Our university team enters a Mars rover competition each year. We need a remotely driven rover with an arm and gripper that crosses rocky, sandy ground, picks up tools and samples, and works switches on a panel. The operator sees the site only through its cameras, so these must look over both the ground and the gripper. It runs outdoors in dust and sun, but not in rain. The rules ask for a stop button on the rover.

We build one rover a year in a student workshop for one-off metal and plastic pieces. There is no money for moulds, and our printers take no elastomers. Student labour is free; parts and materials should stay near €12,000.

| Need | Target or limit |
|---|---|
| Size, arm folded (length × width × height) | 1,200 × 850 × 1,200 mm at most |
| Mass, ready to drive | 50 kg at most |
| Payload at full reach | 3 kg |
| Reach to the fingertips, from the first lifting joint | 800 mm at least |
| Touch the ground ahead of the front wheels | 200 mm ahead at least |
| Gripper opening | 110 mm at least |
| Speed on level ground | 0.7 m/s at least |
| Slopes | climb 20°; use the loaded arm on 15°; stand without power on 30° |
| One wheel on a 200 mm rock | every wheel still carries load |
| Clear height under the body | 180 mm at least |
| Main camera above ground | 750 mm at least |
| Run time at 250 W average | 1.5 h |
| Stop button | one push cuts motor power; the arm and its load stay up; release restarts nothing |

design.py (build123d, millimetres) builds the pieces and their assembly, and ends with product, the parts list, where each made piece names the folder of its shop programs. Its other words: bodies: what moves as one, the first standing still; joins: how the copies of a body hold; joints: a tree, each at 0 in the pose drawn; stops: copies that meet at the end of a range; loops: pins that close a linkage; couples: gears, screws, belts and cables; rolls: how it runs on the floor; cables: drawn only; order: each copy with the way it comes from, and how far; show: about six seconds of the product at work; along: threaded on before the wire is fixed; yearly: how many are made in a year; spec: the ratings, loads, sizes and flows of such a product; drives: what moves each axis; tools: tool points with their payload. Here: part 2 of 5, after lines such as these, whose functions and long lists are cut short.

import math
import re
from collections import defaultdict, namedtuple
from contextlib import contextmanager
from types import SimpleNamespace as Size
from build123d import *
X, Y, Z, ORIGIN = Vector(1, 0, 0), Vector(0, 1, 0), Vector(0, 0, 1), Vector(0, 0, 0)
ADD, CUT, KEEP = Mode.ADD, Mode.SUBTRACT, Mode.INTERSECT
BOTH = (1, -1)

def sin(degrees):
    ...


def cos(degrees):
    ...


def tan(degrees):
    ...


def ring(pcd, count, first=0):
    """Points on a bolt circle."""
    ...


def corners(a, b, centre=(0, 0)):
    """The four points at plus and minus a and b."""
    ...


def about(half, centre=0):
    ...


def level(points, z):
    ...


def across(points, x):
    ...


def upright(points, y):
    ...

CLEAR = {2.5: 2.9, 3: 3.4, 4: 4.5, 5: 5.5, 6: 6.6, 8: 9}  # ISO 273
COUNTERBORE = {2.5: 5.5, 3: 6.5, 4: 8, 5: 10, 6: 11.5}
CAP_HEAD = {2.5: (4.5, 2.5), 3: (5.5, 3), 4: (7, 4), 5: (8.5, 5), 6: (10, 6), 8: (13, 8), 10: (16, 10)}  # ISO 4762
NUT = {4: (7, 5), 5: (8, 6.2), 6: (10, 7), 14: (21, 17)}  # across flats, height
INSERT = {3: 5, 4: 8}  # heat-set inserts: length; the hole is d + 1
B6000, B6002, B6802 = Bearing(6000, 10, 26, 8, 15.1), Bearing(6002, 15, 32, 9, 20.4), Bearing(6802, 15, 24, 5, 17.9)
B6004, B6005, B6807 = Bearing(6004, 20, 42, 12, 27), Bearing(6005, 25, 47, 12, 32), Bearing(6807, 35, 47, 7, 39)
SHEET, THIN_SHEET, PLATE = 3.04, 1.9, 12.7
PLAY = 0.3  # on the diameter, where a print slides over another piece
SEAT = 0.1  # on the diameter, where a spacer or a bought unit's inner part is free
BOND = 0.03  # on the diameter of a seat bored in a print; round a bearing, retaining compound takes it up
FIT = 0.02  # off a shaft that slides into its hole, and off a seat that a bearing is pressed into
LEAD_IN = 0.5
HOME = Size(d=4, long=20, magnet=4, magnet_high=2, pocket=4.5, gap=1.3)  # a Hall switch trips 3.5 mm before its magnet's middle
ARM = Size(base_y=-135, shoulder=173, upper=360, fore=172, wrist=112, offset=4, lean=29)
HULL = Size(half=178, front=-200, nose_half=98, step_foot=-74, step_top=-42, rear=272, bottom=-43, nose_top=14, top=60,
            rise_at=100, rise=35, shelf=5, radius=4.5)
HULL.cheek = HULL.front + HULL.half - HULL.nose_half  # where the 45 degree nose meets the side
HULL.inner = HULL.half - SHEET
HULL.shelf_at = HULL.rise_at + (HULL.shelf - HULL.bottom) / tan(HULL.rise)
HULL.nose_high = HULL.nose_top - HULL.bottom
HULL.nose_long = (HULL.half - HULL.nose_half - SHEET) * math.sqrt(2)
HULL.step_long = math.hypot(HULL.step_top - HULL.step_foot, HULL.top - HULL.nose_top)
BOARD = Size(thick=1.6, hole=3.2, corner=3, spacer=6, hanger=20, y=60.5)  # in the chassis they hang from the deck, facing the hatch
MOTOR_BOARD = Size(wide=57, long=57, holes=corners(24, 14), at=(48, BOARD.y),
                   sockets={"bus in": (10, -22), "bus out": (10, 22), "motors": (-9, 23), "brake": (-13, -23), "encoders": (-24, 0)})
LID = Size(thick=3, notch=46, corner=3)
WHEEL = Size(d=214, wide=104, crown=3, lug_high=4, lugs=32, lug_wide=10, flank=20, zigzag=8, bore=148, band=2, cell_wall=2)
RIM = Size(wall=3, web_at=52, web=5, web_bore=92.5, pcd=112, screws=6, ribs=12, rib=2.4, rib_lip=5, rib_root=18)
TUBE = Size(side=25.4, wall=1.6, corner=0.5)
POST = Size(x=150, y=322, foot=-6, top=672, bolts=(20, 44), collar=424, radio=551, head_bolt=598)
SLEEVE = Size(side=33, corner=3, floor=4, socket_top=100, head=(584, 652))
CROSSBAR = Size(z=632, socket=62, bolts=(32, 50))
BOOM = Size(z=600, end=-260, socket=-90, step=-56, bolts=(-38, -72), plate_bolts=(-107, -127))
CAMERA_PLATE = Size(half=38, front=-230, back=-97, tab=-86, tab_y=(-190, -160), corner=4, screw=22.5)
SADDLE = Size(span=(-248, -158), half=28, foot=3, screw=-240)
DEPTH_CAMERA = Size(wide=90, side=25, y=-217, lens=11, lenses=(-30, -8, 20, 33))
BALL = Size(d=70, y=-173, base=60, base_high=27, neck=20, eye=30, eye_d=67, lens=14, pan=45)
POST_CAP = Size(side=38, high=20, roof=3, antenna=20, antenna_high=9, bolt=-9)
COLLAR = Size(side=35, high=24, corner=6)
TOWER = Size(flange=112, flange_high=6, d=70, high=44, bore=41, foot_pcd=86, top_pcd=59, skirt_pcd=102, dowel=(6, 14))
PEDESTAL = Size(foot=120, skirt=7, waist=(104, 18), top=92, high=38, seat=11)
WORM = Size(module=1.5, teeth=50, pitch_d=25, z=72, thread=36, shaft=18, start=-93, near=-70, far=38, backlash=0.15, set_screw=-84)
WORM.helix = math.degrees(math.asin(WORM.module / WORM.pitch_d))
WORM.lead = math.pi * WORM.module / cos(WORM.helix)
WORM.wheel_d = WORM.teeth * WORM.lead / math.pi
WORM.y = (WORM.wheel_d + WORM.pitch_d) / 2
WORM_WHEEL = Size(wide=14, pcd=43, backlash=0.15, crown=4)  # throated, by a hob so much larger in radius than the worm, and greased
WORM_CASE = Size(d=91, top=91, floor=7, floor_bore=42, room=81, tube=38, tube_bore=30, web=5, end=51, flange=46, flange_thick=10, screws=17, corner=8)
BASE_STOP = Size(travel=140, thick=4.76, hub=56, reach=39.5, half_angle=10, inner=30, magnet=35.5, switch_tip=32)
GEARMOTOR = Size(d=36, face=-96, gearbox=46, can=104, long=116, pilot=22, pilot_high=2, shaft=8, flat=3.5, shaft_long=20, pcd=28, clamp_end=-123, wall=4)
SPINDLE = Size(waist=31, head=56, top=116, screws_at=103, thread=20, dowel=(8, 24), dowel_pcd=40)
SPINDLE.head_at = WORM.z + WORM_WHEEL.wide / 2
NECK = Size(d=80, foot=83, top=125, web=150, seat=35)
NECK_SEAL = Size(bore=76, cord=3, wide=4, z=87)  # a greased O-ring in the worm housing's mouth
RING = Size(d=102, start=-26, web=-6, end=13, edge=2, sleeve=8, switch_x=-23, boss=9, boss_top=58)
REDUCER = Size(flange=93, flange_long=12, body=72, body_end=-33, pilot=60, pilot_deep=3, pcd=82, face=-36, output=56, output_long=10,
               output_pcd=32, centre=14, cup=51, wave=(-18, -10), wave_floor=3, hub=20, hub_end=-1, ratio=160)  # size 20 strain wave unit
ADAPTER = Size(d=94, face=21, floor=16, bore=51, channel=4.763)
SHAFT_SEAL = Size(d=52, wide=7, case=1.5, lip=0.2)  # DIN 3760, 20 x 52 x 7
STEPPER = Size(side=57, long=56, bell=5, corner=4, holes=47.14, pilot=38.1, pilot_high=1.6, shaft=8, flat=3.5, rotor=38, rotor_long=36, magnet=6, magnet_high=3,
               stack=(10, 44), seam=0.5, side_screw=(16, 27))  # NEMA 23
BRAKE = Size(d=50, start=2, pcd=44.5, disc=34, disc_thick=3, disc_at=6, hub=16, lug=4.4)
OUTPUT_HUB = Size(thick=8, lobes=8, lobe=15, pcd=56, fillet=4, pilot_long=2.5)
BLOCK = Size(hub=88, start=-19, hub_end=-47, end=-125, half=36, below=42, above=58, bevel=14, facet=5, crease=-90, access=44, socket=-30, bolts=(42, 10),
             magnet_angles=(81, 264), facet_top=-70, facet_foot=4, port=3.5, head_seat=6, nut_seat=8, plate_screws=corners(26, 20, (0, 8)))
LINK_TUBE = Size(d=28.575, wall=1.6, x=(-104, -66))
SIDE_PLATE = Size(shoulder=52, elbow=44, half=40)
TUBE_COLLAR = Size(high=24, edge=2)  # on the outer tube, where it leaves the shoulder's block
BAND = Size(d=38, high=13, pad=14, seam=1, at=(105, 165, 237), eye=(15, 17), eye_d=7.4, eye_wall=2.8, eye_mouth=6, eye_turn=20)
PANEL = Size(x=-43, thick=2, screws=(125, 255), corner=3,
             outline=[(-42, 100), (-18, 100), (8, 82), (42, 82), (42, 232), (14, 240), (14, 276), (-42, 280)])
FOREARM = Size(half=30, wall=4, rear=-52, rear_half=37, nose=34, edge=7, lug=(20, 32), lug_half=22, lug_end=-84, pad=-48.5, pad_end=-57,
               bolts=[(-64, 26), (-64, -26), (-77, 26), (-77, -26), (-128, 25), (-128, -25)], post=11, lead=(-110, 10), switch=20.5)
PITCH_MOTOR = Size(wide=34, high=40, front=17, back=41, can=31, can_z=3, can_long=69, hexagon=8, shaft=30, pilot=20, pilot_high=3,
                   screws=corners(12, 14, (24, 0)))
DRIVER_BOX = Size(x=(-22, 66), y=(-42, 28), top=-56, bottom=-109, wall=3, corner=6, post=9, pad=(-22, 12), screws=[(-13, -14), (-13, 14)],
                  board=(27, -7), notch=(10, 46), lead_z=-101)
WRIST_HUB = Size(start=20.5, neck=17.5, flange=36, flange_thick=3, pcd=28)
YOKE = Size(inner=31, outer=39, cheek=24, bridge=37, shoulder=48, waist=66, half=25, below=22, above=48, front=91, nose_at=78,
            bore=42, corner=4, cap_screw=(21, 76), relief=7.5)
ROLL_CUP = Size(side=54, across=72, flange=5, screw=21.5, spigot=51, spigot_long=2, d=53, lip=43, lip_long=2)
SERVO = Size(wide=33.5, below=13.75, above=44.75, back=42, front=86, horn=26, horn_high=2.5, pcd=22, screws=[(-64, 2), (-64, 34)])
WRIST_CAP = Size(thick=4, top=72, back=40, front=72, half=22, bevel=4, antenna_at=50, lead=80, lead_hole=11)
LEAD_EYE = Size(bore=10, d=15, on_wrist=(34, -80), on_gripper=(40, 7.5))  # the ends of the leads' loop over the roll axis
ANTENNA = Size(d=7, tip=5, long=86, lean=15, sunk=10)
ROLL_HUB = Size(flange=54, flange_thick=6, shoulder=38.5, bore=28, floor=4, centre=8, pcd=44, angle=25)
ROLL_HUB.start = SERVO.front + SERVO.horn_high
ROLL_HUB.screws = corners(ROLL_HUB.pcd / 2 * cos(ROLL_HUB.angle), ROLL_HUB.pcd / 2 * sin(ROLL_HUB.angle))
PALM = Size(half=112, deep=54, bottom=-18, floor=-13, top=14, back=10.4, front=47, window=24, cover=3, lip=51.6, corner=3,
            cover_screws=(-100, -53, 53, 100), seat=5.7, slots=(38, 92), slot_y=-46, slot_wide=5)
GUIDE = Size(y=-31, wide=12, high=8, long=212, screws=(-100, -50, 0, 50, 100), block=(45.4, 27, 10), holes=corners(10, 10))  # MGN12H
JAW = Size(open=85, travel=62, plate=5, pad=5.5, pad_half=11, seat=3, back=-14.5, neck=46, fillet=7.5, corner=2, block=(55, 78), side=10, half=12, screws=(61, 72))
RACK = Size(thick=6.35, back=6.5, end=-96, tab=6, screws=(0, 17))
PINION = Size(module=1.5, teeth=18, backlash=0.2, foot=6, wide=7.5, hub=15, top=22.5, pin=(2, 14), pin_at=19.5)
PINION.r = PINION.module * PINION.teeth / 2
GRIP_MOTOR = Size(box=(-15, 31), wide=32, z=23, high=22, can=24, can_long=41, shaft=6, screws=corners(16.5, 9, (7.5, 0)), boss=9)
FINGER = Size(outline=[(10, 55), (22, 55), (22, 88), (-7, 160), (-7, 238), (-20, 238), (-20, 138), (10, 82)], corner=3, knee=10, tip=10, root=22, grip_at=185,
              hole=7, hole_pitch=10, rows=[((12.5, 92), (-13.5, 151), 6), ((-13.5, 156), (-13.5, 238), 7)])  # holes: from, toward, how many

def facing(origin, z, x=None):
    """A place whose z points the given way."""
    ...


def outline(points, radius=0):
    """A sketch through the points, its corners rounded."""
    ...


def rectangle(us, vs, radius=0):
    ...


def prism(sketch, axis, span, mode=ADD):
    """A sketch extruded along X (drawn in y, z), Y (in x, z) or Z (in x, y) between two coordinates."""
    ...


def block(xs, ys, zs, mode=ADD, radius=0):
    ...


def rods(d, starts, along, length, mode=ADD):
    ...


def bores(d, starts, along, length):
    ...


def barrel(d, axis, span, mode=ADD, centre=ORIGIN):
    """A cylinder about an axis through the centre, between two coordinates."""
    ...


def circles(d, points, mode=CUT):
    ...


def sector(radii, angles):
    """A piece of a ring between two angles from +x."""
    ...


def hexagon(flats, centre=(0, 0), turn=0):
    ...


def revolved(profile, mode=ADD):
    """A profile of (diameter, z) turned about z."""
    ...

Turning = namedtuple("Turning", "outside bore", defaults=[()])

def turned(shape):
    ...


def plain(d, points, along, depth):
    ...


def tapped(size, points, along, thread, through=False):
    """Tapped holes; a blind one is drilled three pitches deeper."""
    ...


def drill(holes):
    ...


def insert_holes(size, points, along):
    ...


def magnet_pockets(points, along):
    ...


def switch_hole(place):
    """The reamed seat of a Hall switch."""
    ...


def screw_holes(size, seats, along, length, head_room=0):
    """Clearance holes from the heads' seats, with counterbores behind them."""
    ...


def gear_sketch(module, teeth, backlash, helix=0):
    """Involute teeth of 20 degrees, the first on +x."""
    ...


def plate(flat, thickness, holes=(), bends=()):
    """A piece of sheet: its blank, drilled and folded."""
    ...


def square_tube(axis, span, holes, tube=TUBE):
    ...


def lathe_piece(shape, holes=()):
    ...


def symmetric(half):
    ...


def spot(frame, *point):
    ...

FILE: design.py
# ================================================================ Wheels; z runs outward from the inner face
def crowned(r, mode=ADD):
    """A barrel of the tyre's width, fullest in the middle."""
    foot, head = Vector(r - WHEEL.crown, 0, 0), Vector(r - WHEEL.crown, 0, WHEEL.wide)
    sides = Wire.make_polygon([foot, ORIGIN, Z * WHEEL.wide, head], close=False).edges()
    revolve(Face(Wire([*sides, Edge.make_three_point_arc(foot, (r, 0, WHEEL.wide / 2), head)])), Axis.Z, mode=mode)


def make_tyre():
    """Chevron lugs on a ring of cells, which is the rover's only spring: about 100 N a mm."""
    carcass, step = WHEEL.d / 2 - WHEEL.lug_high, 360 / WHEEL.lugs
    inner, outer = WHEEL.bore / 2 + WHEEL.band - WHEEL.cell_wall / 2, carcass - WHEEL.crown - WHEEL.band + WHEEL.cell_wall / 2
    low, high = inner + 0.4 * (outer - inner), inner + 0.6 * (outer - inner)
    cells = [[(inner, -0.5), (inner, 0.5), (low, 0.5), (high, 0), (low, -0.5)], [(outer, 0), (high, 0), (low, 0.5), (high, 1), (outer, 1)]]
    tip, foot = WHEEL.lug_wide / 2, WHEEL.lug_wide / 2 + (WHEEL.d / 2 - outer) * tan(WHEEL.flank)
    section = outline([(outer, -foot), (WHEEL.d / 2, -tip), (WHEEL.d / 2, tip), (outer, foot)])
    zigzag = [Vector(0, (-1) ** k * WHEEL.zigzag / 2, WHEEL.wide * k / 4) for k in range(5)]
    with BuildPart() as lug:
        for start, end in zip(zigzag, zigzag[1:]):
            add(Solid.extrude(Pos(start) * section, end - start))
    with BuildSketch() as honeycomb:
        for cell in cells:
            wire = outline([(r * cos(k * step), r * sin(k * step)) for r, k in cell]).outer_wire()
            with PolarLocations(0, WHEEL.lugs, step / 2):
                add(Face(wire.offset_2d(-WHEEL.cell_wall / 2, kind=Kind.INTERSECTION)))
    with BuildPart() as part:
        crowned(carcass)
        with PolarLocations(0, WHEEL.lugs, step / 2):
            add(lug.part)
        crowned(WHEEL.d / 2, KEEP)
        barrel(WHEEL.bore, Z, (0, WHEEL.wide), CUT)
        prism(honeycomb.sketch, Z, (0, WHEEL.wide), CUT)
    return part.part


def make_rim():
    d, face = WHEEL.bore - PLAY, RIM.web_at + RIM.web
    inside = d / 2 - RIM.wall
    rib = outline([(inside + 1, face), (inside + 1, WHEEL.wide), (inside - RIM.rib_lip, WHEEL.wide), (inside - RIM.rib_root, face)])
    with BuildPart() as part:
        revolved([(d, 0), (d, WHEEL.wide), (2 * inside, WHEEL.wide), (2 * inside, face), (RIM.web_bore, face),
                  (RIM.web_bore, RIM.web_at), (2 * inside, RIM.web_at), (2 * inside, 0)])
        with PolarLocations(0, RIM.ribs, 180 / RIM.ribs):
            add(Solid.extrude(Plane.XZ.offset(RIM.rib / 2) * rib, Y * RIM.rib))
        screw_holes(4, level(ring(RIM.pcd, RIM.screws), face), -Z, RIM.web)
    return part.part


# ================================================================ Gantry; x and y from a post's axis
def through_tube(size, centres, along):
    return plain(CLEAR[size], [Vector(centre) - along * TUBE.side / 2 for centre in centres], along, TUBE.side)


def one_wall(size, centres, along):
    """Holes for screws that clamp a tube's far wall: the near one lets their heads in."""
    return through_tube(size, centres, along) + plain(COUNTERBORE[size] + LEAD_IN, [Vector(centre) - along * TUBE.side / 2 for centre in centres], along, TUBE.wall)


CROSSBAR.span = about(POST.x - SLEEVE.side / 2 - PLAY)
BOOM.span = (BOOM.end, -SLEEVE.side / 2 - PLAY)
POST_HOLES = [*through_tube(6, [Z * z for z in POST.bolts], Y), *one_wall(5, [Z * POST.radio], -Y),
              *through_tube(5, [Z * POST.head_bolt, Z * POST.collar, Z * (POST.top + POST_CAP.bolt)], X)]
CROSSBAR_HOLES = through_tube(5, [X * side * (POST.x - x) for side in BOTH for x in CROSSBAR.bolts], Y)
BOOM_HOLES = through_tube(5, [Y * y for y in BOOM.bolts], X) + one_wall(5, [Y * y for y in BOOM.plate_bolts], -Z)
BOOM_HOLES += one_wall(5, [Y * SADDLE.screw], Z)
POST_ROOM = about((TUBE.side + PLAY) / 2)
SLEEVE_SPAN = about(SLEEVE.side / 2)


def make_post():
    return square_tube(Z, (POST.foot, POST.top), POST_HOLES)


def make_crossbar():
    return square_tube(X, CROSSBAR.span, CROSSBAR_HOLES)


def make_boom():
    return square_tube(Y, BOOM.span, BOOM_HOLES)


def post_strap_blank():  # spreads the bolts' load over the printed socket
    with BuildSketch() as sketch:
        add(rectangle(about(TUBE.side / 2), (POST.bolts[0] - TUBE.side / 2, POST.bolts[1] + TUBE.side / 2), SLEEVE.corner))
        circles(CLEAR[6], [(0, z) for z in POST.bolts])
    return sketch.sketch


def make_post_strap():
    return plate(post_strap_blank(), SHEET)


def make_post_socket():
    foot = HULL.rear - POST.y
    with BuildPart() as part:
        block(SLEEVE_SPAN, SLEEVE_SPAN, (POST.foot - SLEEVE.floor, SLEEVE.socket_top), radius=SLEEVE.corner)
        block(SLEEVE_SPAN, (foot, 0), (HULL.shelf, HULL.top))
        block(POST_ROOM, POST_ROOM, (POST.foot, SLEEVE.socket_top), CUT)
        bores(CLEAR[6], [(0, foot, z) for z in POST.bolts], Y, SLEEVE.side - foot)
        barrel(CLEAR[6], Z, (POST.foot - SLEEVE.floor, POST.foot), CUT)  # drain
    return part.part


def head_sleeve(inward):
    """The sleeve on a post's head, with the crossbar's socket."""
    block(SLEEVE_SPAN, SLEEVE_SPAN, SLEEVE.head)
    block((0, inward * CROSSBAR.socket), SLEEVE_SPAN, about(SLEEVE.side / 2, CROSSBAR.z))
    block((inward * SLEEVE.side / 2, inward * CROSSBAR.socket), POST_ROOM, about(POST_ROOM[1], CROSSBAR.z), CUT)
    block(POST_ROOM, POST_ROOM, SLEEVE.head, CUT)
    bores(CLEAR[5], [(inward * x, SLEEVE_SPAN[0], CROSSBAR.z) for x in CROSSBAR.bolts], Y, SLEEVE.side)
    bores(CLEAR[5], [(SLEEVE_SPAN[0], 0, POST.head_bolt)], X, SLEEVE.side)


def make_corner_bracket():
    with BuildPart() as part:
        head_sleeve(1)
    return part.part


def make_boom_bracket():
    low, high, top = SLEEVE.head[0], BOOM.z + SLEEVE.side / 2, CROSSBAR.z + TUBE.side / 2
    with BuildPart() as part:
        prism(outline([(0, low), (BOOM.socket, low), (BOOM.socket, high), (BOOM.step, high), (BOOM.step, top), (0, top)]), X, SLEEVE_SPAN)
        head_sleeve(-1)
        block(POST_ROOM, (BOOM.socket, SLEEVE_SPAN[0]), about(POST_ROOM[1], BOOM.z), CUT)
        bores(CLEAR[5], [(SLEEVE_SPAN[0], y, BOOM.z) for y in BOOM.bolts], X, SLEEVE.side)
    return part.part


CAMERA_SCREWS = [(side * CAMERA_PLATE.screw, y) for y in (DEPTH_CAMERA.y, BALL.y) for side in BOTH]


def camera_plate_blank():
    size = CAMERA_PLATE
    with BuildSketch() as sketch:
        add(outline([(size.half, size.front), (size.half, size.back), (-size.half, size.back), (-size.half, size.tab_y[1]), (size.tab, size.tab_y[1]),
                     (size.tab, size.tab_y[0]), (-size.half, size.tab_y[0]), (-size.half, size.front)], size.corner))
        circles(CLEAR[3], CAMERA_SCREWS)
        circles(CLEAR[5], [(0, y) for y in BOOM.plate_bolts])
    return sketch.sketch


def make_camera_plate():
    return plate(camera_plate_blank(), SHEET)


SADDLE.top = TUBE.side + (SLEEVE.side - TUBE.side) / 2


def make_boom_saddle():
    """Hangs the front of the camera plate from the boom; z is from the plate's top."""
    with BuildPart() as part:
        prism(rectangle(SLEEVE_SPAN, (0, SADDLE.top)), Y, SADDLE.span)
        chamfer(part.edges().filter_by(Axis.Y).group_by(Axis.Z)[-1], SLEEVE.corner / 2)
        block(about(SADDLE.half), (CAMERA_PLATE.front, SADDLE.span[1]), (0, SADDLE.foot), radius=SLEEVE.corner)
        block(POST_ROOM, SADDLE.span, (0, TUBE.side), CUT)
        screw_holes(3, level(CAMERA_SCREWS, SADDLE.foot), -Z, SADDLE.foot)
        screw_holes(5, [(0, SADDLE.screw, SADDLE.top)], -Z, SADDLE.top)
    return part.part


def make_post_cap():
    with BuildPart() as part:
        block(about(POST_CAP.side / 2), about(POST_CAP.side / 2), (POST_CAP.roof - POST_CAP.high, POST_CAP.roof), radius=SLEEVE.corner)
        chamfer(part.faces().sort_by(Axis.Z)[-1].edges(), SLEEVE.corner - LEAD_IN)
        block(POST_ROOM, POST_ROOM, (-POST_CAP.high, 0), CUT)
        barrel(CLEAR[5], X, about(POST_CAP.side / 2), CUT, Z * POST_CAP.bolt)
    return part.part


def make_post_collar():
    with BuildPart() as part:
        block(about(COLLAR.side / 2), about(COLLAR.side / 2), about(COLLAR.high / 2), radius=COLLAR.corner)
        block(POST_ROOM, POST_ROOM, about(COLLAR.high / 2), CUT)
        barrel(CLEAR[5], X, about(COLLAR.side / 2), CUT)
    return part.part


# ================================================================ Arm base: J1, a worm drive
TOWER_SHAPE = Turning([(TOWER.flange, 0, TOWER.flange_high), (TOWER.d, TOWER.flange_high, TOWER.high)],
                      [(B6005.d - FIT, 0, B6005.wide), (TOWER.bore, B6005.wide, TOWER.high - B6005.wide), (B6005.d - FIT, TOWER.high - B6005.wide, TOWER.high)])
TOWER_FOOT_HOLES = [*plain(CLEAR[6], level(ring(TOWER.foot_pcd, 6), 0), Z, TOWER.flange_high),
                    *tapped(3, level(ring(TOWER.skirt_pcd, 4, 45), 0), Z, TOWER.flange_high, True)]
TOWER_TOP_HOLES = tapped(4, level(ring(TOWER.top_pcd, 4, 45), TOWER.high), -Z, 11)
TOWER_DOWELS = ring(TOWER.top_pcd, 2)
TOWER_DOWEL_HOLES = plain(TOWER.dowel[0] - FIT, level(TOWER_DOWELS, TOWER.high), -Z, TOWER.dowel[1] / 2 + 2)


def make_bearing_tower():
    return lathe_piece(TOWER_SHAPE, TOWER_FOOT_HOLES + TOWER_TOP_HOLES + TOWER_DOWEL_HOLES)


def make_pedestal():
    with BuildPart() as part:
        with BuildSketch(Plane.XZ):
            with BuildLine():
                Polyline((PEDESTAL.top / 2, PEDESTAL.high), ((TOWER.d + PLAY) / 2, PEDESTAL.high), ((TOWER.d + PLAY) / 2, TOWER.flange_high),
                         (TOWER.flange / 2 + PLAY, TOWER.flange_high), (TOWER.flange / 2 + PLAY, PLAY), (PEDESTAL.foot / 2, PLAY), (PEDESTAL.foot / 2, PEDESTAL.skirt))
                ThreePointArc((PEDESTAL.foot / 2, PEDESTAL.skirt), (PEDESTAL.waist[0] / 2, PEDESTAL.waist[1]), (PEDESTAL.top / 2, PEDESTAL.high))
            make_face()
        revolve(axis=Axis.Z)
        bores(COUNTERBORE[6], level(ring(TOWER.foot_pcd, 6), TOWER.flange_high), Z, CAP_HEAD[6][1] + 1)
        screw_holes(3, level(ring(TOWER.skirt_pcd, 4, 45), PEDESTAL.seat), -Z, PEDESTAL.seat, PEDESTAL.high)
    return part.part


WORM_AXIS = Vector(0, WORM.y, WORM.z)
MOUNT_SCREWS = corners(WORM_CASE.screws, WORM_CASE.screws, (WORM.y, WORM.z))
MOUNT_SKETCH = (about(WORM_CASE.flange / 2, WORM.y), about(WORM_CASE.flange / 2, WORM.z), WORM_CASE.corner)


WORM_WHEEL.z = WORM.z - WORM_WHEEL.wide / 2
BASE_STOP.z = WORM_WHEEL.z - BASE_STOP.thick
BASE_SWITCH = facing((-BASE_STOP.switch_tip, 0, BASE_STOP.z - 1 - HOME.d / 2), -X, Y)


def make_worm_housing():
    floor, far = TOWER.high + WORM_CASE.floor, WORM.far + B6000.wide
    with BuildPart() as part:
        barrel(WORM_CASE.d, Z, (PEDESTAL.high + PLAY, WORM_CASE.top))
        chamfer(part.edges().sort_by(Axis.Z)[-1], RING.edge)
        barrel(WORM_CASE.tube, X, (WORM.near, WORM_CASE.end), centre=WORM_AXIS)
        block((WORM.near, WORM_CASE.end - RING.edge), (WORM.y - WORM_CASE.tube / 2 - WORM_CASE.web, WORM.y), about(WORM_CASE.tube / 2 - RING.edge - 1, WORM.z))
        prism(rectangle(*MOUNT_SKETCH), X, (WORM.near, WORM.near + WORM_CASE.flange_thick))
        barrel(TOWER.d + BOND, Z, (PEDESTAL.high, TOWER.high), CUT)
        barrel(WORM_CASE.floor_bore, Z, (TOWER.high, floor), CUT)
        mouth = [(WORM_CASE.room, WORM_CASE.top - 1), (WORM_CASE.room + 2 * LEAD_IN, WORM_CASE.top)]
        revolved([(0, floor), (WORM_CASE.room, floor), *mouth, (0, WORM_CASE.top)], CUT)
        # The block that ends the stop arm's swing both ways
        prism(sector((BASE_STOP.inner, WORM_CASE.room / 2 + 1), about(180 - BASE_STOP.travel - BASE_STOP.half_angle, 90)), Z, (floor, WORM_WHEEL.z - LEAD_IN))
        for d, span in ((B6002.d + BOND, (WORM.near, WORM.near + B6002.wide)), (WORM_CASE.tube_bore, (WORM.near, WORM.far)),
                        (B6000.d + BOND, (WORM.far, far)), (WORM.shaft + 2, (far, far + RING.edge))):
            barrel(d, X, span, CUT, WORM_AXIS)
        screw_holes(4, level(ring(TOWER.top_pcd, 4, 45), floor), -Z, WORM_CASE.floor)
        bores(TOWER.dowel[0] + BOND, level(TOWER_DOWELS, floor), -Z, WORM_CASE.floor)
        switch_hole(BASE_SWITCH)
        insert_holes(3, across(MOUNT_SCREWS, WORM.near), X)
    return part.part


GEARMOTOR_SCREWS = [(WORM.y + y, WORM.z + z) for y, z in ring(GEARMOTOR.pcd, 4)]
MOUNT_SEAT = WORM.near - 20  # of the screws that hold the mount


def make_motor_mount():
    with BuildPart() as part:
        prism(rectangle(*MOUNT_SKETCH), X, (GEARMOTOR.clamp_end, WORM.near))
        barrel(GEARMOTOR.d + 2 * PLAY, X, (GEARMOTOR.clamp_end, GEARMOTOR.face), CUT, WORM_AXIS)
        barrel(GEARMOTOR.pilot + PLAY, X, (GEARMOTOR.face, WORM.near), CUT, WORM_AXIS)
        screw_holes(3, across(GEARMOTOR_SCREWS, GEARMOTOR.face + GEARMOTOR.wall), -X, GEARMOTOR.wall, WORM.near - GEARMOTOR.face)
        screw_holes(3, across(MOUNT_SCREWS, MOUNT_SEAT), X, WORM.near - MOUNT_SEAT, MOUNT_SEAT - GEARMOTOR.clamp_end)
        bores(COUNTERBORE[3], [WORM_AXIS + X * WORM.set_screw], Z, WORM_CASE.flange / 2)
    return part.part


WORM_SHAPE = Turning([(B6002.bore, WORM.start, WORM.near + B6002.wide), (WORM.shaft, WORM.near + B6002.wide, -WORM.thread / 2),
                      (WORM.pitch_d + 2 * WORM.module, -WORM.thread / 2, WORM.thread / 2), (WORM.shaft, WORM.thread / 2, WORM.far - 2),
                      (B6000.race - 1, WORM.far - 2, WORM.far), (B6000.bore, WORM.far, WORM.far + B6000.wide)],
                     [(GEARMOTOR.shaft, WORM.start, WORM.start + GEARMOTOR.shaft_long)])
WORM_HOLES = tapped(4, [(B6002.bore / 2, 0, WORM.set_screw)], -X, B6002.bore / 2 - 2, True)
WORM.root = WORM.pitch_d - 2.5 * WORM.module
WORM.groove = WORM.lead / 2 + WORM.backlash - 2.5 * WORM.module * tan(20)  # at the root


def make_worm():
    """Single start, right hand, 40 degree flanks, hardened; its pitch diameter is that of the stock wheels of its module."""
    root, depth = WORM.root / 2, 2.5 * WORM.module
    mouth = WORM.groove / 2 + depth * tan(20)
    section = Plane.XZ * outline([(root, -WORM.groove / 2), (root + depth, -mouth), (root + depth, mouth), (root, WORM.groove / 2)])
    turn = Solid.sweep(section, Edge.make_helix(WORM.lead, WORM.lead, root), is_frenet=True)
    turns = math.ceil(WORM.thread / 2 / WORM.lead) + 1
    with BuildPart() as part:
        turned(WORM_SHAPE)
        for k in range(-turns, turns):
            add(Pos(0, 0, (k + 0.25) * WORM.lead) * turn, mode=CUT)
        drill(WORM_HOLES)
    return part.part


WHEEL_SCREWS = ring(WORM_WHEEL.pcd, 4, 45)
STOP_MAGNET_HOLE = plain(HOME.magnet + SEAT, [(0, -BASE_STOP.magnet, BASE_STOP.thick)], -Z, BASE_STOP.thick)


def stop_arm_blank():
    with BuildSketch() as sketch:
        Circle(BASE_STOP.hub / 2)
        add(sector((SPINDLE.waist / 2, BASE_STOP.reach), about(BASE_STOP.half_angle, -90)))
        Circle((SPINDLE.waist + PLAY) / 2, mode=CUT)
        circles(CLEAR[5], WHEEL_SCREWS)
    return sketch.sketch


def make_stop_arm():
    return plate(stop_arm_blank(), BASE_STOP.thick, STOP_MAGNET_HOLE)


SPINDLE_SHAPE = Turning([(B6005.bore - FIT / 2, LEAD_IN, TOWER.high), (SPINDLE.waist - FIT, TOWER.high, SPINDLE.head_at), (SPINDLE.head, SPINDLE.head_at, SPINDLE.top)])
SPINDLE_END_HOLE = tapped(10, [Z * LEAD_IN], Z, SPINDLE.thread)
SPINDLE_WHEEL_HOLES = tapped(5, level(WHEEL_SCREWS, SPINDLE.head_at), Z, 13)
RADIAL = [Vector(x, y) for x, y in ring(2, 4, 45)]
SPINDLE_NECK_HOLES = [hole for way in RADIAL for hole in tapped(5, [way * SPINDLE.head / 2 + Z * SPINDLE.screws_at], -way, 15)]
SPINDLE_DOWELS = ring(SPINDLE.dowel_pcd, 2, 90)  # they take the turret's torque; the radial screws only hold it down
SPINDLE_DOWEL_HOLES = plain(SPINDLE.dowel[0] - FIT, level(SPINDLE_DOWELS, SPINDLE.top), -Z, SPINDLE.dowel[1] / 2 + 2)


def make_spindle():
    return lathe_piece(SPINDLE_SHAPE, SPINDLE_END_HOLE + SPINDLE_WHEEL_HOLES + SPINDLE_NECK_HOLES + SPINDLE_DOWEL_HOLES)


# ================================================================ Shoulder and elbow: J2 and J3, one module
REDUCER_SCREWS = ring(REDUCER.pcd, 8, 22.5)
OUTPUT_SCREWS = ring(REDUCER.output_pcd, 8)
STEPPER_SCREWS = corners(STEPPER.holes / 2, STEPPER.holes / 2)
BRAKE_SCREWS = ring(BRAKE.pcd, 3, 60)
HUB_SCREWS = ring(OUTPUT_HUB.pcd, 4, 45)
OUTPUT_HUB.back = REDUCER.face - OUTPUT_HUB.thick
# It faces the rim of the link block's hub, whose two magnets trip it a degree beyond the ends of the range
RING_SWITCH = facing((RING.switch_x, BLOCK.hub / 2 + HOME.gap, 0), Y, X)
BLOCK.magnets = [(X * RING.switch_x + out * BLOCK.hub / 2, out) for out in (Y.rotate(Axis.X, angle) for angle in BLOCK.magnet_angles)]


def ring_outside():
    with BuildPart() as part:
        barrel(RING.d, X, (RING.start, RING.end))
        chamfer(part.edges().filter_by(GeomType.CIRCLE), RING.edge)
        barrel(RING.boss, Y, (REDUCER.flange / 2 + 2 * PLAY, RING.boss_top), centre=X * RING.switch_x)
    return part.part


def ring_inside():
    barrel(REDUCER.flange + 2 * PLAY, X, (RING.start, RING.web), CUT)
    barrel(REDUCER.pilot + PLAY, X, (RING.web, RING.end), CUT)
    bores(RING.sleeve + BOND, across(REDUCER_SCREWS, RING.web), X, RING.end - RING.web)
    with Locations(*[facing(at, -X) for at in across(REDUCER_SCREWS, RING.end)]):
        Cone(RING.sleeve / 2 + LEAD_IN, RING.sleeve / 2 - LEAD_IN, 2 * LEAD_IN, align=(Align.CENTER, Align.CENTER, Align.MIN), mode=CUT)
    switch_hole(RING_SWITCH)


def make_shoulder_housing():
    foot, head, top, web = (z - ARM.shoulder for z in (NECK.foot, SPINDLE.top, NECK.top, NECK.web))
    with BuildPart() as part:
        barrel(NECK.d, Z, (top, web))
        block((RING.start, RING.end), about(NECK.d), (top, web), KEEP)
        barrel(NECK.d, Z, (foot, top))
        add(ring_outside())
        ring_inside()
        barrel(SPINDLE.head + BOND, Z, (foot, head), CUT)
        bores(SPINDLE.dowel[0] + BOND, level(SPINDLE_DOWELS, head), Z, SPINDLE.dowel[1] / 2 + 1)
        low, high = about(NECK_SEAL.wide / 2, NECK_SEAL.z - ARM.shoulder)
        revolved([(NECK_SEAL.bore, low), (NECK.d + 1, low), (NECK.d + 1, high), (NECK_SEAL.bore, high)], CUT)
        for way in RADIAL:
            screw_holes(5, [way * NECK.seat + Z * (SPINDLE.screws_at - ARM.shoulder)], -way, NECK.seat / 2, NECK.d)
    return part.part


def make_elbow_housing():
    lugs = about(FOREARM.lug_half - PLAY / 2, ARM.offset)
    with BuildPart() as part:
        add(ring_outside())
        block((lugs[0], RING.end), (FOREARM.pad_end, 0), about(FOREARM.lug[1]))
        block(lugs, (FOREARM.lug_end, FOREARM.pad), about(FOREARM.lug[1]))
        block(lugs, (FOREARM.lug_end, FOREARM.pad_end), about(FOREARM.lug[0]), CUT)
        block(DRIVER_BOX.pad, about(DRIVER_BOX.y[1]), (DRIVER_BOX.top, 0))
        ring_inside()
        bores(CLEAR[4], across(FOREARM.bolts[:4], lugs[0]), X, 2 * FOREARM.half)
        insert_holes(3, level(DRIVER_BOX.screws, DRIVER_BOX.top), Z)
    return part.part


ADAPTER.tip = RING.web - REDUCER.pilot_deep + LEAD_IN
ADAPTER.seat = ADAPTER.tip + SHAFT_SEAL.wide
MOTOR_ADAPTER_SHAPE = Turning([(REDUCER.pilot - FIT, ADAPTER.tip, RING.end), (ADAPTER.d, RING.end, ADAPTER.face)],
                              [(SHAFT_SEAL.d, ADAPTER.tip, ADAPTER.seat), (ADAPTER.bore, ADAPTER.seat, ADAPTER.floor), (STEPPER.pilot + FIT, ADAPTER.floor, ADAPTER.face)])
MOTOR_ADAPTER_HOLES = [*plain(CLEAR[5], level(REDUCER_SCREWS, ADAPTER.face), -Z, ADAPTER.face - RING.end),
                       *tapped(4, level(STEPPER_SCREWS, ADAPTER.face), -Z, ADAPTER.face - RING.end, True),
                       *tapped(2.5, level(BRAKE_SCREWS, ADAPTER.face), -Z, ADAPTER.face - ADAPTER.floor, True)]


def make_motor_adapter():
    """The brake's lead goes through the pilot bore with its plug on and lies in the open channel, in silicone, under the stepper."""
    with BuildPart() as part:
        turned(MOTOR_ADAPTER_SHAPE)
        drill(MOTOR_ADAPTER_HOLES)
        block((0, ADAPTER.d), about(ADAPTER.channel / 2), (ADAPTER.floor, ADAPTER.face), CUT)
    return part.part


def lobes(grow=0):
    """The outline by which the output hub turns the link block."""
    size, half = OUTPUT_HUB, 180 / OUTPUT_HUB.lobes
    r, fillet_r = size.lobe / 2 + grow, size.fillet - grow
    hollow = size.pcd / 2 * cos(half) + math.sqrt((r + fillet_r) ** 2 - (size.pcd / 2 * sin(half)) ** 2)
    centre, aside = X * size.pcd / 2, (X * hollow).rotate(Axis.Z, half)
    knee = centre + (aside - centre).normalized() * r
    before = Vector(knee.X, -knee.Y)
    arcs = [Edge.make_three_point_arc(before, centre + X * r, knee),
            Edge.make_three_point_arc(knee, aside - aside.normalized() * fillet_r, before.rotate(Axis.Z, 2 * half))]
    return Face(Wire([arc.rotate(Axis.Z, 2 * half * k) for k in range(size.lobes) for arc in arcs]))


OUTPUT_HUB_SHAPE = Turning([(OUTPUT_HUB.pcd + OUTPUT_HUB.lobe + 2, OUTPUT_HUB.back, REDUCER.face), (REDUCER.centre - FIT, REDUCER.face, REDUCER.face + OUTPUT_HUB.pilot_long)])
OUTPUT_HUB_HOLES = [*plain(CLEAR[6], level(OUTPUT_SCREWS, REDUCER.face), -Z, OUTPUT_HUB.thick), *plain(CLEAR[4], level(HUB_SCREWS, REDUCER.face), -Z, OUTPUT_HUB.thick)]
OUTPUT_HUB.seat = REDUCER.face - CAP_HEAD[4][1] - LEAD_IN
OUTPUT_HUB_SEATS = plain(COUNTERBORE[4], level(HUB_SCREWS, REDUCER.face), -Z, REDUCER.face - OUTPUT_HUB.seat)


def make_output_hub():
    """Bolted metal to metal on the reducer's output; its lobes are bonded into the link block."""
    with BuildPart() as part:
        turned(OUTPUT_HUB_SHAPE)
        prism(lobes(), Z, (OUTPUT_HUB.back, 0), KEEP)
        drill(OUTPUT_HUB_HOLES + OUTPUT_HUB_SEATS)
    return part.part


CROSS_BOLTS = [(x, z) for x in LINK_TUBE.x for z in BLOCK.bolts]


def make_link_block():
    half, bevel = BLOCK.half, BLOCK.bevel
    profile = symmetric([(half - 2 * bevel + BLOCK.head_seat, -BLOCK.below), (half, 2 * bevel - BLOCK.head_seat - BLOCK.below),
                         (half, BLOCK.above - bevel / 2), (half - bevel / 2, BLOCK.above)])
    with BuildPart() as part:
        prism(outline(profile, bevel / 2), X, (BLOCK.end, BLOCK.hub_end))
        plan = [(BLOCK.hub_end, half + 1), (BLOCK.crease, half + 1), (BLOCK.crease, half), (BLOCK.end, half - BLOCK.facet)]
        prism(outline(plan + [(x, -y) for x, y in reversed(plan)]), Z, (-BLOCK.below, BLOCK.above), KEEP)
        notch = [(BLOCK.crease, -half), (BLOCK.facet_top, bevel / 2 - half), (BLOCK.hub_end, -half), (BLOCK.facet_top, -half - 1)]
        loft([Vertex(BLOCK.crease, -half, BLOCK.facet_foot), Pos(0, 0, BLOCK.above) * outline(notch)], ruled=True, mode=CUT)  # the facets on its front
        barrel(BLOCK.hub, X, (BLOCK.hub_end, BLOCK.start))
        barrel(REDUCER.body + 4 * PLAY, X, (REDUCER.face, BLOCK.start), CUT)
        prism(lobes(PLAY / 2), X, (OUTPUT_HUB.back, REDUCER.face), CUT)
        for y, z in ring(BLOCK.hub, OUTPUT_HUB.lobes):  # the glue is injected over each lobe
            bores(BLOCK.port, [(OUTPUT_HUB.back + OUTPUT_HUB.thick / 2, y, z)], Vector(0, -y, -z), (BLOCK.hub - OUTPUT_HUB.pcd) / 2)
        barrel(BLOCK.access, X, (BLOCK.end, OUTPUT_HUB.back), CUT)
        insert_holes(4, across(HUB_SCREWS, OUTPUT_HUB.back), -X)
        for at, out in BLOCK.magnets:
            magnet_pockets([at], -out)
        bores(LINK_TUBE.d + SEAT, [(x, 0, BLOCK.socket) for x in LINK_TUBE.x], Z, BLOCK.above - BLOCK.socket)
        screw_holes(5, upright(CROSS_BOLTS, BLOCK.head_seat - half), Y, 2 * half, half)
        for bolt in CROSS_BOLTS:
            prism(hexagon(NUT[5][0] + PLAY, bolt), Y, (half - BLOCK.nut_seat, half), CUT)
        insert_holes(4, across(BLOCK.plate_screws, BLOCK.end), X)
    return part.part


LINK_TUBE.span = (BLOCK.socket + 1, ARM.upper - BLOCK.socket - 1)
LINK_TUBE_HOLES = plain(CLEAR[5], [(0, -LINK_TUBE.d / 2, z) for bolt in BLOCK.bolts for z in (bolt, ARM.upper - bolt)], Y, LINK_TUBE.d)


def make_link_tube():
    with BuildPart() as part:
        barrel(LINK_TUBE.d, Z, LINK_TUBE.span)
        barrel(LINK_TUBE.d - 2 * LINK_TUBE.wall, Z, LINK_TUBE.span, CUT)
        drill(LINK_TUBE_HOLES)
    return part.part


SIDE_PLATE_SCREWS = BLOCK.plate_screws + [(y, ARM.upper - z) for y, z in BLOCK.plate_screws]


def side_plate_blank():
    with BuildSketch() as sketch:
        add(rectangle(about(SIDE_PLATE.half), (0, ARM.upper)))
        Circle(SIDE_PLATE.shoulder)
        circles(2 * SIDE_PLATE.elbow, [(0, ARM.upper)], ADD)
        circles(CLEAR[4], SIDE_PLATE_SCREWS)
        circles(CLEAR[3], [(0, z) for z in BAND.at])
    return sketch.sketch


def make_side_plate():
    return plate(side_plate_blank(), SHEET)


def tube_clip(reach, eye=False):
    """A ring round a link tube, with a pad that reaches along x, and perhaps an open eye that the arm's line snaps into."""
    with BuildPart() as part:
        barrel(BAND.d, Z, about(BAND.high / 2))
        block((0, reach), about(BAND.pad / 2), about(BAND.high / 2))
        if eye:
            barrel(BAND.eye_d + 2 * BAND.eye_wall, Z, about(BAND.high / 2), ADD, BAND.eye)
            block((0, reach - BAND.eye_wall), (0, BAND.eye[1] - BAND.eye_d / 2), about(BAND.high / 2))
            barrel(BAND.eye_d, Z, about(BAND.high / 2), CUT, BAND.eye)
            mouth = symmetric([(BAND.eye_mouth / 2, 0), (BAND.eye_mouth / 2, BAND.eye_d / 2), (BAND.eye_d / 2 + 1, BAND.eye_d)])
            prism(Pos(*BAND.eye) * Rot(0, 0, -BAND.eye_turn) * outline(mouth), Z, about(BAND.high / 2), CUT)
        else:
            block(about(BAND.seam / 2), (0, BAND.d), about(BAND.high / 2), CUT)  # it closes on the tube while the glue sets
        barrel(LINK_TUBE.d + PLAY, Z, about(BAND.high / 2), CUT)
        bores(4, [X * reach], -X, INSERT[3] + LEAD_IN)
    return part.part


def make_tube_band():
    return tube_clip(LINK_TUBE.x[0] - BLOCK.end)


def make_tube_collar():
    with BuildPart() as part:
        barrel(BAND.d, Z, (0, TUBE_COLLAR.high))
        chamfer(part.edges().sort_by(Axis.Z)[-1], TUBE_COLLAR.edge)
        barrel(LINK_TUBE.d + PLAY, Z, (0, TUBE_COLLAR.high), CUT)
    return part.part


def make_panel_clip():
    return tube_clip(PANEL.x - LINK_TUBE.x[1], eye=True)


def side_panel_blank():
    with BuildSketch() as sketch:
        add(outline(PANEL.outline, PANEL.corner))
        circles(CLEAR[3] + LEAD_IN, [(0, z) for z in PANEL.screws])
    return sketch.sketch


def make_side_panel():
    return plate(side_panel_blank(), PANEL.thick)


# ================================================================ Forearm and wrist: J4 and J5
PITCH_MOTOR_SCREWS = [(y - ARM.fore, z) for y, z in PITCH_MOTOR.screws]
FOREARM.seat = FOREARM.half - 5  # of screw heads and nuts

def forearm_side(wall):
    """The forearm's outline from the side, so far inside its skin."""
    rear_half = FOREARM.lug[1] + PLAY / 2 if wall else FOREARM.rear_half
    with BuildSketch() as sketch:
        with BuildLine():
            nose = FOREARM.nose - wall
            Polyline((-ARM.fore, nose), (FOREARM.lug_end - 1, rear_half), (FOREARM.rear, rear_half),
                     (FOREARM.rear, -rear_half), (FOREARM.lug_end - 1, -rear_half), (-ARM.fore, -nose))
            ThreePointArc((-ARM.fore, -nose), (-ARM.fore - nose, 0), (-ARM.fore, nose))
        make_face()
    return sketch.sketch


def forearm_half(side):
    skin, inside, seat = side * FOREARM.half, side * (FOREARM.half - FOREARM.wall), side * FOREARM.seat
    wrist = Vector(0, -ARM.fore, 0)
    with BuildPart() as part:
        prism(forearm_side(0), X, (0, skin))
        rim = part.faces().sort_by(Axis.X)[-1 if side > 0 else 0].edges()
        fillet([edge for edge in rim if edge.center().Y < FOREARM.rear - 1], FOREARM.edge)
        prism(forearm_side(FOREARM.wall), X, (0, inside), CUT)
        block((side * FOREARM.lug_half, inside), (FOREARM.lug_end, FOREARM.rear), about(FOREARM.lug[1] + PLAY / 2))
        rods(FOREARM.post, across(FOREARM.bolts[4:], 0), side * X, FOREARM.half - FOREARM.wall)
        barrel(B6802.d + 2 * FOREARM.wall, X, (side * (PITCH_MOTOR.wide / 2 + PLAY), inside), centre=wrist)
        if side > 0:
            rods(FOREARM.post, across(PITCH_MOTOR_SCREWS, PITCH_MOTOR.wide / 2), X, inside - PITCH_MOTOR.wide / 2)
            screw_holes(4, across(PITCH_MOTOR_SCREWS, seat), -X, FOREARM.seat, FOREARM.half)
            barrel(2 * HOME.d + 2, X, (WRIST_HUB.start, inside), centre=wrist - Y * FOREARM.switch)
            barrel(HOME.d + BOND, X, (0, skin), CUT, wrist - Y * FOREARM.switch)
        barrel(B6802.d + BOND, X, (skin - side * B6802.wide, skin), CUT, wrist)
        barrel(PITCH_MOTOR.pilot + BOND, X, (0, skin), CUT, wrist)  # the motor's pilots line up both shells with its shaft
        bores(CLEAR[4], across(FOREARM.bolts, 0), side * X, FOREARM.half)
        for bolt in FOREARM.bolts:
            pocket = Pos(*bolt) * Face(Wire.make_circle(COUNTERBORE[4] / 2)) if side > 0 else hexagon(NUT[4][0] + PLAY, bolt)
            prism(pocket, X, (seat, skin), CUT)
        bores(FOREARM.lead[1], [Y * FOREARM.lead[0]], -Z, FOREARM.rear_half)
    return part.part


def make_left_forearm_shell():
    return forearm_half(1)


def make_right_forearm_shell():
    return forearm_half(-1)


BOX_LID_SCREWS = [(x, y) for x in about((DRIVER_BOX.x[1] - DRIVER_BOX.x[0] - DRIVER_BOX.post) / 2, sum(DRIVER_BOX.x) / 2)
                  for y in about((DRIVER_BOX.y[1] - DRIVER_BOX.y[0] - DRIVER_BOX.post) / 2, sum(DRIVER_BOX.y) / 2)]
BOX_BOARD_SCREWS = [(DRIVER_BOX.board[0] + x, DRIVER_BOX.board[1] + y) for x, y in MOTOR_BOARD.holes]
BOX_ROOF = DRIVER_BOX.top - DRIVER_BOX.wall
BOX_BOARD_Z = BOX_ROOF - BOARD.spacer


def make_driver_box():
    (x0, x1), (y0, y1), wall = DRIVER_BOX.x, DRIVER_BOX.y, DRIVER_BOX.wall
    with BuildPart() as part:
        block(DRIVER_BOX.x, DRIVER_BOX.y, (DRIVER_BOX.bottom, DRIVER_BOX.top), radius=DRIVER_BOX.post / 2)
        block((x0 + wall, x1 - wall), (y0 + DRIVER_BOX.post, y1 - DRIVER_BOX.post), (DRIVER_BOX.bottom, BOX_ROOF), CUT)
        block((x0 + DRIVER_BOX.post, x1 - DRIVER_BOX.post), (y0 + wall, y1 - wall), (DRIVER_BOX.bottom, BOX_ROOF), CUT)
        rods(DRIVER_BOX.post - 1, level(BOX_BOARD_SCREWS, BOX_BOARD_Z), Z, BOARD.spacer)
        insert_holes(3, level(BOX_BOARD_SCREWS, BOX_BOARD_Z) + level(BOX_LID_SCREWS, DRIVER_BOX.bottom), Z)
        screw_holes(3, level(DRIVER_BOX.screws, BOX_ROOF), Z, wall)
        block(DRIVER_BOX.notch, DRIVER_BOX.y, about(DRIVER_BOX.lead_z - DRIVER_BOX.bottom, DRIVER_BOX.lead_z), CUT)
    return part.part


def driver_box_lid_blank():
    with BuildSketch() as sketch:
        add(rectangle(DRIVER_BOX.x, DRIVER_BOX.y, DRIVER_BOX.post / 2))
        circles(CLEAR[3], BOX_LID_SCREWS)
    return sketch.sketch


def make_driver_box_lid():
    return plate(driver_box_lid_blank(), LID.thick)


WRIST_HUB.face = YOKE.outer + WRIST_HUB.flange_thick
WRIST_HUB_SHAPE = Turning([(B6802.bore - FIT / 2, WRIST_HUB.start, FOREARM.half), (WRIST_HUB.neck, FOREARM.half, YOKE.outer),
                           (WRIST_HUB.flange, YOKE.outer, WRIST_HUB.face)])
WRIST_HUB.hexagon = PITCH_MOTOR.hexagon + 4 * FIT  # the two hubs are turned against each other in their screws' clearance, which takes out the play
CHEEK_SCREWS = ring(WRIST_HUB.pcd, 4, 45)
WRIST_HUB_HOLES = plain(CLEAR[3], level(CHEEK_SCREWS, WRIST_HUB.face), -Z, WRIST_HUB.flange_thick)


def make_wrist_hub():
    with BuildPart() as part:
        turned(WRIST_HUB_SHAPE)
        prism(hexagon(WRIST_HUB.hexagon), Z, (WRIST_HUB.start, WRIST_HUB.face), CUT)
        drill(WRIST_HUB_HOLES)
    return part.part


CAP_SCREWS = [(side * YOKE.cap_screw[0], -YOKE.cap_screw[1]) for side in BOTH]
ROLL_CUP.back = YOKE.front - ROLL_CUP.spigot_long
ROLL_CUP.screws = corners(ROLL_CUP.screw, ROLL_CUP.screw)
ROLL_SEAT = ROLL_CUP.back + 2 * B6807.wide
PITCH_RANGE = 90
CHEEK_MAGNETS = [(0, z) for z in about(FOREARM.switch)]  # they face the switch at the ends of the range, and trip it 10 degrees before


def wrist_relief():
    """Takes off what would land on the forearm when the wrist overruns upward."""
    prism(outline([(-YOKE.bridge, YOKE.cheek), (-YOKE.bridge, WRIST_CAP.top),
                   (-YOKE.bridge - (WRIST_CAP.top - YOKE.cheek) * tan(YOKE.relief), WRIST_CAP.top)]), X, about(YOKE.half), CUT)


def make_wrist_housing():
    plan = symmetric([(YOKE.outer, 0), (YOKE.outer, -YOKE.shoulder), (YOKE.half, -YOKE.waist)])
    pocket = about((SERVO.wide + PLAY) / 2)
    with BuildPart() as part:
        prism(outline(plan), Z, about(YOKE.cheek))
        barrel(2 * YOKE.cheek, X, about(YOKE.outer))
        block(about(YOKE.inner), (-YOKE.bridge, YOKE.cheek), about(YOKE.cheek), CUT, YOKE.corner)
        block(about(YOKE.inner), (0, YOKE.cheek), about(YOKE.cheek), CUT)
        block(about(YOKE.half), (-YOKE.front, -YOKE.bridge), (-YOKE.below, YOKE.above), radius=YOKE.corner)
        prism(rectangle(about(ROLL_CUP.side / 2), about(ROLL_CUP.side / 2), YOKE.corner), Y, (-YOKE.front, -YOKE.nose_at))
        wrist_relief()
        block(pocket, (-SERVO.front - PLAY / 2, PLAY / 2 - SERVO.back), (-SERVO.below - PLAY / 2, YOKE.above), CUT)
        block(about(SERVO.horn / 2 + PLAY), (-ROLL_CUP.back, -SERVO.front), (0, YOKE.above), CUT)
        barrel(YOKE.bore, Y, (-YOKE.front, -SERVO.front), CUT)
        barrel(ROLL_CUP.spigot + BOND, Y, (-YOKE.front, -ROLL_CUP.back), CUT)
        insert_holes(3, upright(ROLL_CUP.screws, -YOKE.front), Y)
        barrel(WRIST_HUB.neck + PLAY, X, about(YOKE.outer), CUT)
        for side in BOTH:
            insert_holes(3, across(CHEEK_SCREWS, side * YOKE.outer), -side * X)
            screw_holes(2.5, across(SERVO.screws, side * (YOKE.half - 3)), -side * X, YOKE.half / 2, YOKE.half)
        insert_holes(3, level(CAP_SCREWS, YOKE.above), -Z)
        magnet_pockets(across(CHEEK_MAGNETS, YOKE.inner), X)
    return part.part


ANTENNA_AT = Pos(0, -WRIST_CAP.antenna_at, WRIST_CAP.top) * Rot(ANTENNA.lean, 0, 0)


def lead_eye(at, root, span):
    """A ring that the leads are tied to, on a lug from the root."""
    way = Vector(root) - Vector(at)
    barrel(LEAD_EYE.d, Z, span, centre=at)
    prism(Pos(*at) * Rot(0, 0, X.get_signed_angle(way, Z)) * rectangle((0, way.length), about(LEAD_EYE.d / 2)), Z, span)
    barrel(LEAD_EYE.bore, Z, span, CUT, at)


def make_wrist_cap():
    top = YOKE.above + WRIST_CAP.thick
    with BuildPart() as part:
        block(about(WRIST_CAP.half), (-WRIST_CAP.front, -WRIST_CAP.back), (YOKE.above, WRIST_CAP.top))
        chamfer(part.faces().sort_by(Axis.Z)[-1].edges(), WRIST_CAP.bevel)
        block(about(YOKE.half), (-YOKE.front, -YOKE.bridge), (YOKE.above, top), radius=YOKE.corner)
        wrist_relief()
        lead_eye(LEAD_EYE.on_wrist, (0, LEAD_EYE.on_wrist[1]), (YOKE.above, top))
        screw_holes(3, level(CAP_SCREWS, top), -Z, WRIST_CAP.thick)
        bores(WRIST_CAP.lead_hole, [(0, -WRIST_CAP.lead, top)], -Z, WRIST_CAP.thick)
        bores(ANTENNA.d + PLAY, [spot(ANTENNA_AT, 0, 0, -ANTENNA.sunk)], Plane(ANTENNA_AT).z_dir, 2 * ANTENNA.sunk)
    return part.part


ROLL_CUP.face, ROLL_CUP.end = YOKE.front + ROLL_CUP.flange, ROLL_SEAT + ROLL_CUP.lip_long
ROLL_CUP_SHAPE = Turning([(ROLL_CUP.spigot, ROLL_CUP.back, YOKE.front), (ROLL_CUP.across, YOKE.front, ROLL_CUP.face), (ROLL_CUP.d, ROLL_CUP.face, ROLL_CUP.end)],
                         [(B6807.d - FIT, ROLL_CUP.back, ROLL_SEAT), (ROLL_CUP.lip, ROLL_SEAT, ROLL_CUP.end)])
ROLL_CUP_HOLES = plain(CLEAR[3], level(ROLL_CUP.screws, YOKE.front), Z, ROLL_CUP.flange)


def roll_cup_flange():
    return rectangle(about(ROLL_CUP.side / 2), about(ROLL_CUP.side / 2))


def make_roll_bearing_cup():
    """Both bearings are pressed in from behind, against its lip; the wrist housing shuts them in."""
    with BuildPart() as part:
        turned(ROLL_CUP_SHAPE)
        prism(roll_cup_flange(), Z, (ROLL_CUP.back, ROLL_CUP.end), KEEP)
        drill(ROLL_CUP_HOLES)
    return part.part


ROLL_HUB.flange_at = ARM.wrist - ROLL_HUB.flange_thick
ROLL_HUB_SHAPE = Turning([(B6807.bore - FIT, ROLL_HUB.start, ROLL_SEAT), (ROLL_HUB.shoulder, ROLL_SEAT, ROLL_HUB.flange_at), (ROLL_HUB.flange, ROLL_HUB.flange_at, ARM.wrist)],
                         [(ROLL_HUB.centre, ROLL_HUB.start, ROLL_HUB.start + ROLL_HUB.floor), (ROLL_HUB.bore, ROLL_HUB.start + ROLL_HUB.floor, ARM.wrist)])
HORN_SCREWS = ring(SERVO.pcd, 4)
ROLL_HUB_HORN_HOLES = plain(CLEAR[2.5], level(HORN_SCREWS, ROLL_HUB.start), Z, ROLL_HUB.floor)
ROLL_HUB_FLANGE_HOLES = tapped(4, level(ROLL_HUB.screws, ARM.wrist), -Z, ROLL_HUB.flange_thick, True)


def make_roll_hub():
    return lathe_piece(ROLL_HUB_SHAPE, ROLL_HUB_HORN_HOLES + ROLL_HUB_FLANGE_HOLES)


# ================================================================ Gripper: a pinion between two racks
PALM.inside = JAW.open + GUIDE.block[0] / 2 + 0.05  # the carriages stop on the end walls
PALM_SCREWS = [(x, -PALM.back / 2) for x in PALM.cover_screws]
GRIP_MOTOR_SCREWS = [(x, GUIDE.y + y) for x, y in GRIP_MOTOR.screws]
COVER_TOP = PALM.top + PALM.cover


def make_gripper_base():
    with BuildPart() as part:
        block(about(PALM.half), (-PALM.deep, 0), (PALM.bottom, PALM.top), radius=PALM.corner)
        block(about(PALM.inside), (-PALM.front, -PALM.back), (PALM.floor, PALM.top), CUT)
        block(about(PALM.inside), (-PALM.deep, -PALM.back), (-LEAD_IN, PALM.top), CUT)
        block(about(PALM.window), (-PALM.deep, -PALM.back), (PALM.floor, PALM.top), CUT)
        barrel(ROLL_HUB.bore - PLAY, Y, (0, 2))
        screw_holes(4, upright(ROLL_HUB.screws, -PALM.seat), Y, PALM.seat, PALM.back - PALM.seat)
        screw_holes(4, [(x, GUIDE.y, PALM.bottom) for x in GUIDE.screws], Z, PALM.floor - PALM.bottom)
        insert_holes(3, level(PALM_SCREWS, PALM.top), -Z)
    return part.part


def make_gripper_cover():
    with BuildPart() as part:
        block(about(PALM.half), (-PALM.deep, 0), (PALM.top, COVER_TOP), radius=PALM.corner)
        block(about(PALM.inside - PLAY), (-PALM.deep, -PALM.lip), (PINION.foot, PALM.top))  # backs the front rack
        rods(GRIP_MOTOR.boss, level(GRIP_MOTOR_SCREWS, COVER_TOP), Z, GRIP_MOTOR.z - COVER_TOP)
        lead_eye(LEAD_EYE.on_gripper, (LEAD_EYE.on_gripper[0], -PALM.back), (PALM.top, COVER_TOP))
        for side in BOTH:
            block([side * x for x in PALM.slots], about(PALM.slot_wide / 2, PALM.slot_y), (PALM.top, COVER_TOP), CUT, 2)
        bores(PINION.hub + 1, [(0, GUIDE.y, PALM.top)], Z, PALM.cover)
        screw_holes(3, level(GRIP_MOTOR_SCREWS, COVER_TOP + PLAY), Z, GRIP_MOTOR.z, PALM.cover + PLAY)
        bores(CLEAR[3] + 2 * PLAY, level(PALM_SCREWS, COVER_TOP), -Z, PALM.cover)
    return part.part


CARRIAGE_SCREWS = [(x, GUIDE.y + y) for x, y in GUIDE.holes]
FINGER_SCREWS = [(-y, 0) for y in JAW.screws]


def slider_outline(side):
    half = GUIDE.block[0] / 2
    points = [(-half, JAW.back), (half, JAW.back), (half, -JAW.neck), (JAW.side, -JAW.neck), (JAW.side, -JAW.block[1]), (-half, -JAW.block[1])]
    face = outline([(side * x, y) for x, y in points])
    face = face.fillet_2d(JAW.fillet, [face.vertices().sort_by_distance((side * JAW.side, -JAW.neck, 0))[0]])
    return face.fillet_2d(JAW.corner, [corner for corner in face.vertices() if abs(corner.X) > half - 1 or corner.Y < 1 - JAW.block[1]])


def rack_holes(side):
    return tapped(3, [(side * x, GUIDE.y, JAW.pad) for x in RACK.screws], -Z, JAW.pad, True)


def finger_holes(side):
    return tapped(4, across(FINGER_SCREWS, side * JAW.side), -side * X, 9)


CARRIAGE_HOLES = [*plain(CLEAR[3], level(CARRIAGE_SCREWS, JAW.pad), -Z, JAW.pad), *plain(COUNTERBORE[3], level(CARRIAGE_SCREWS, JAW.pad), -Z, JAW.pad - JAW.seat)]


def make_left_slider():
    """The plate on the carriage, with a pad for its own rack; the other rack passes beside the pad."""
    wide = about(GUIDE.block[0])
    with BuildPart() as part:
        prism(slider_outline(1), Z, about(JAW.half))
        block(wide, (-JAW.block[0], 0), (-JAW.half, 0), CUT)
        block(wide, (-JAW.block[0], 0), (JAW.plate, JAW.half), CUT)
        block(about(GUIDE.block[0] / 2), about(JAW.pad_half, GUIDE.y), (JAW.plate, JAW.pad))
        drill(CARRIAGE_HOLES + rack_holes(1) + finger_holes(1))
    return part.part


def make_right_slider():
    with BuildPart() as part:
        add(make_left_slider())
        mirror(about=Plane.YZ, mode=Mode.REPLACE)
    return part.part


RACK.pitch = math.pi * PINION.module
RACK.gaps = [(k + 0.5) * RACK.pitch - JAW.open for k in range(-2, math.ceil(JAW.travel / RACK.pitch) + 2)]


def rack_blank():  # from the rail's centre line
    tips, back, end = PINION.r - PINION.module, PINION.r + RACK.back, GUIDE.block[0] / 2
    with BuildSketch() as sketch:
        add(outline([(RACK.end, back), (RACK.end, tips), (-RACK.tab, tips), (-RACK.tab, -RACK.tab), (end, -RACK.tab), (end, back)], 1))
    return sketch.sketch


RACK_HOLES = plain(CLEAR[3], [(x, 0, RACK.thick) for x in RACK.screws], -Z, RACK.thick)


def make_rack():
    half = RACK.pitch / 4 + PINION.backlash / 2
    flank = [(half + PINION.module * tan(20), -PINION.module), (half - 1.25 * PINION.module * tan(20), 1.25 * PINION.module)]
    with BuildPart() as part:
        add(plate(rack_blank(), RACK.thick, RACK_HOLES))
        for gap in RACK.gaps:
            prism(outline([(gap + x, PINION.r + y) for x, y in symmetric(flank)]), Z, (0, RACK.thick), CUT)
    return part.part


PINION.face = PINION.foot + PINION.wide
PINION_SHAPE = Turning([(2 * PINION.r + 2 * PINION.module, PINION.foot, PINION.face), (PINION.hub, PINION.face, PINION.top)], [(GRIP_MOTOR.shaft, PINION.foot, PINION.top)])
PINION_HOLES = plain(PINION.pin[0] - FIT, [(0, -PINION.hub / 2, PINION.pin_at)], Y, PINION.hub)


def make_pinion():
    with BuildPart() as part:
        turned(PINION_SHAPE)
        prism(gear_sketch(PINION.module, PINION.teeth, PINION.backlash), Z, (PINION.foot, PINION.top), KEEP)
        drill(PINION_HOLES)
    return part.part


FINGER.face = min(x for x, _ in FINGER.outline)
FINGER.end = max(y for _, y in FINGER.outline)
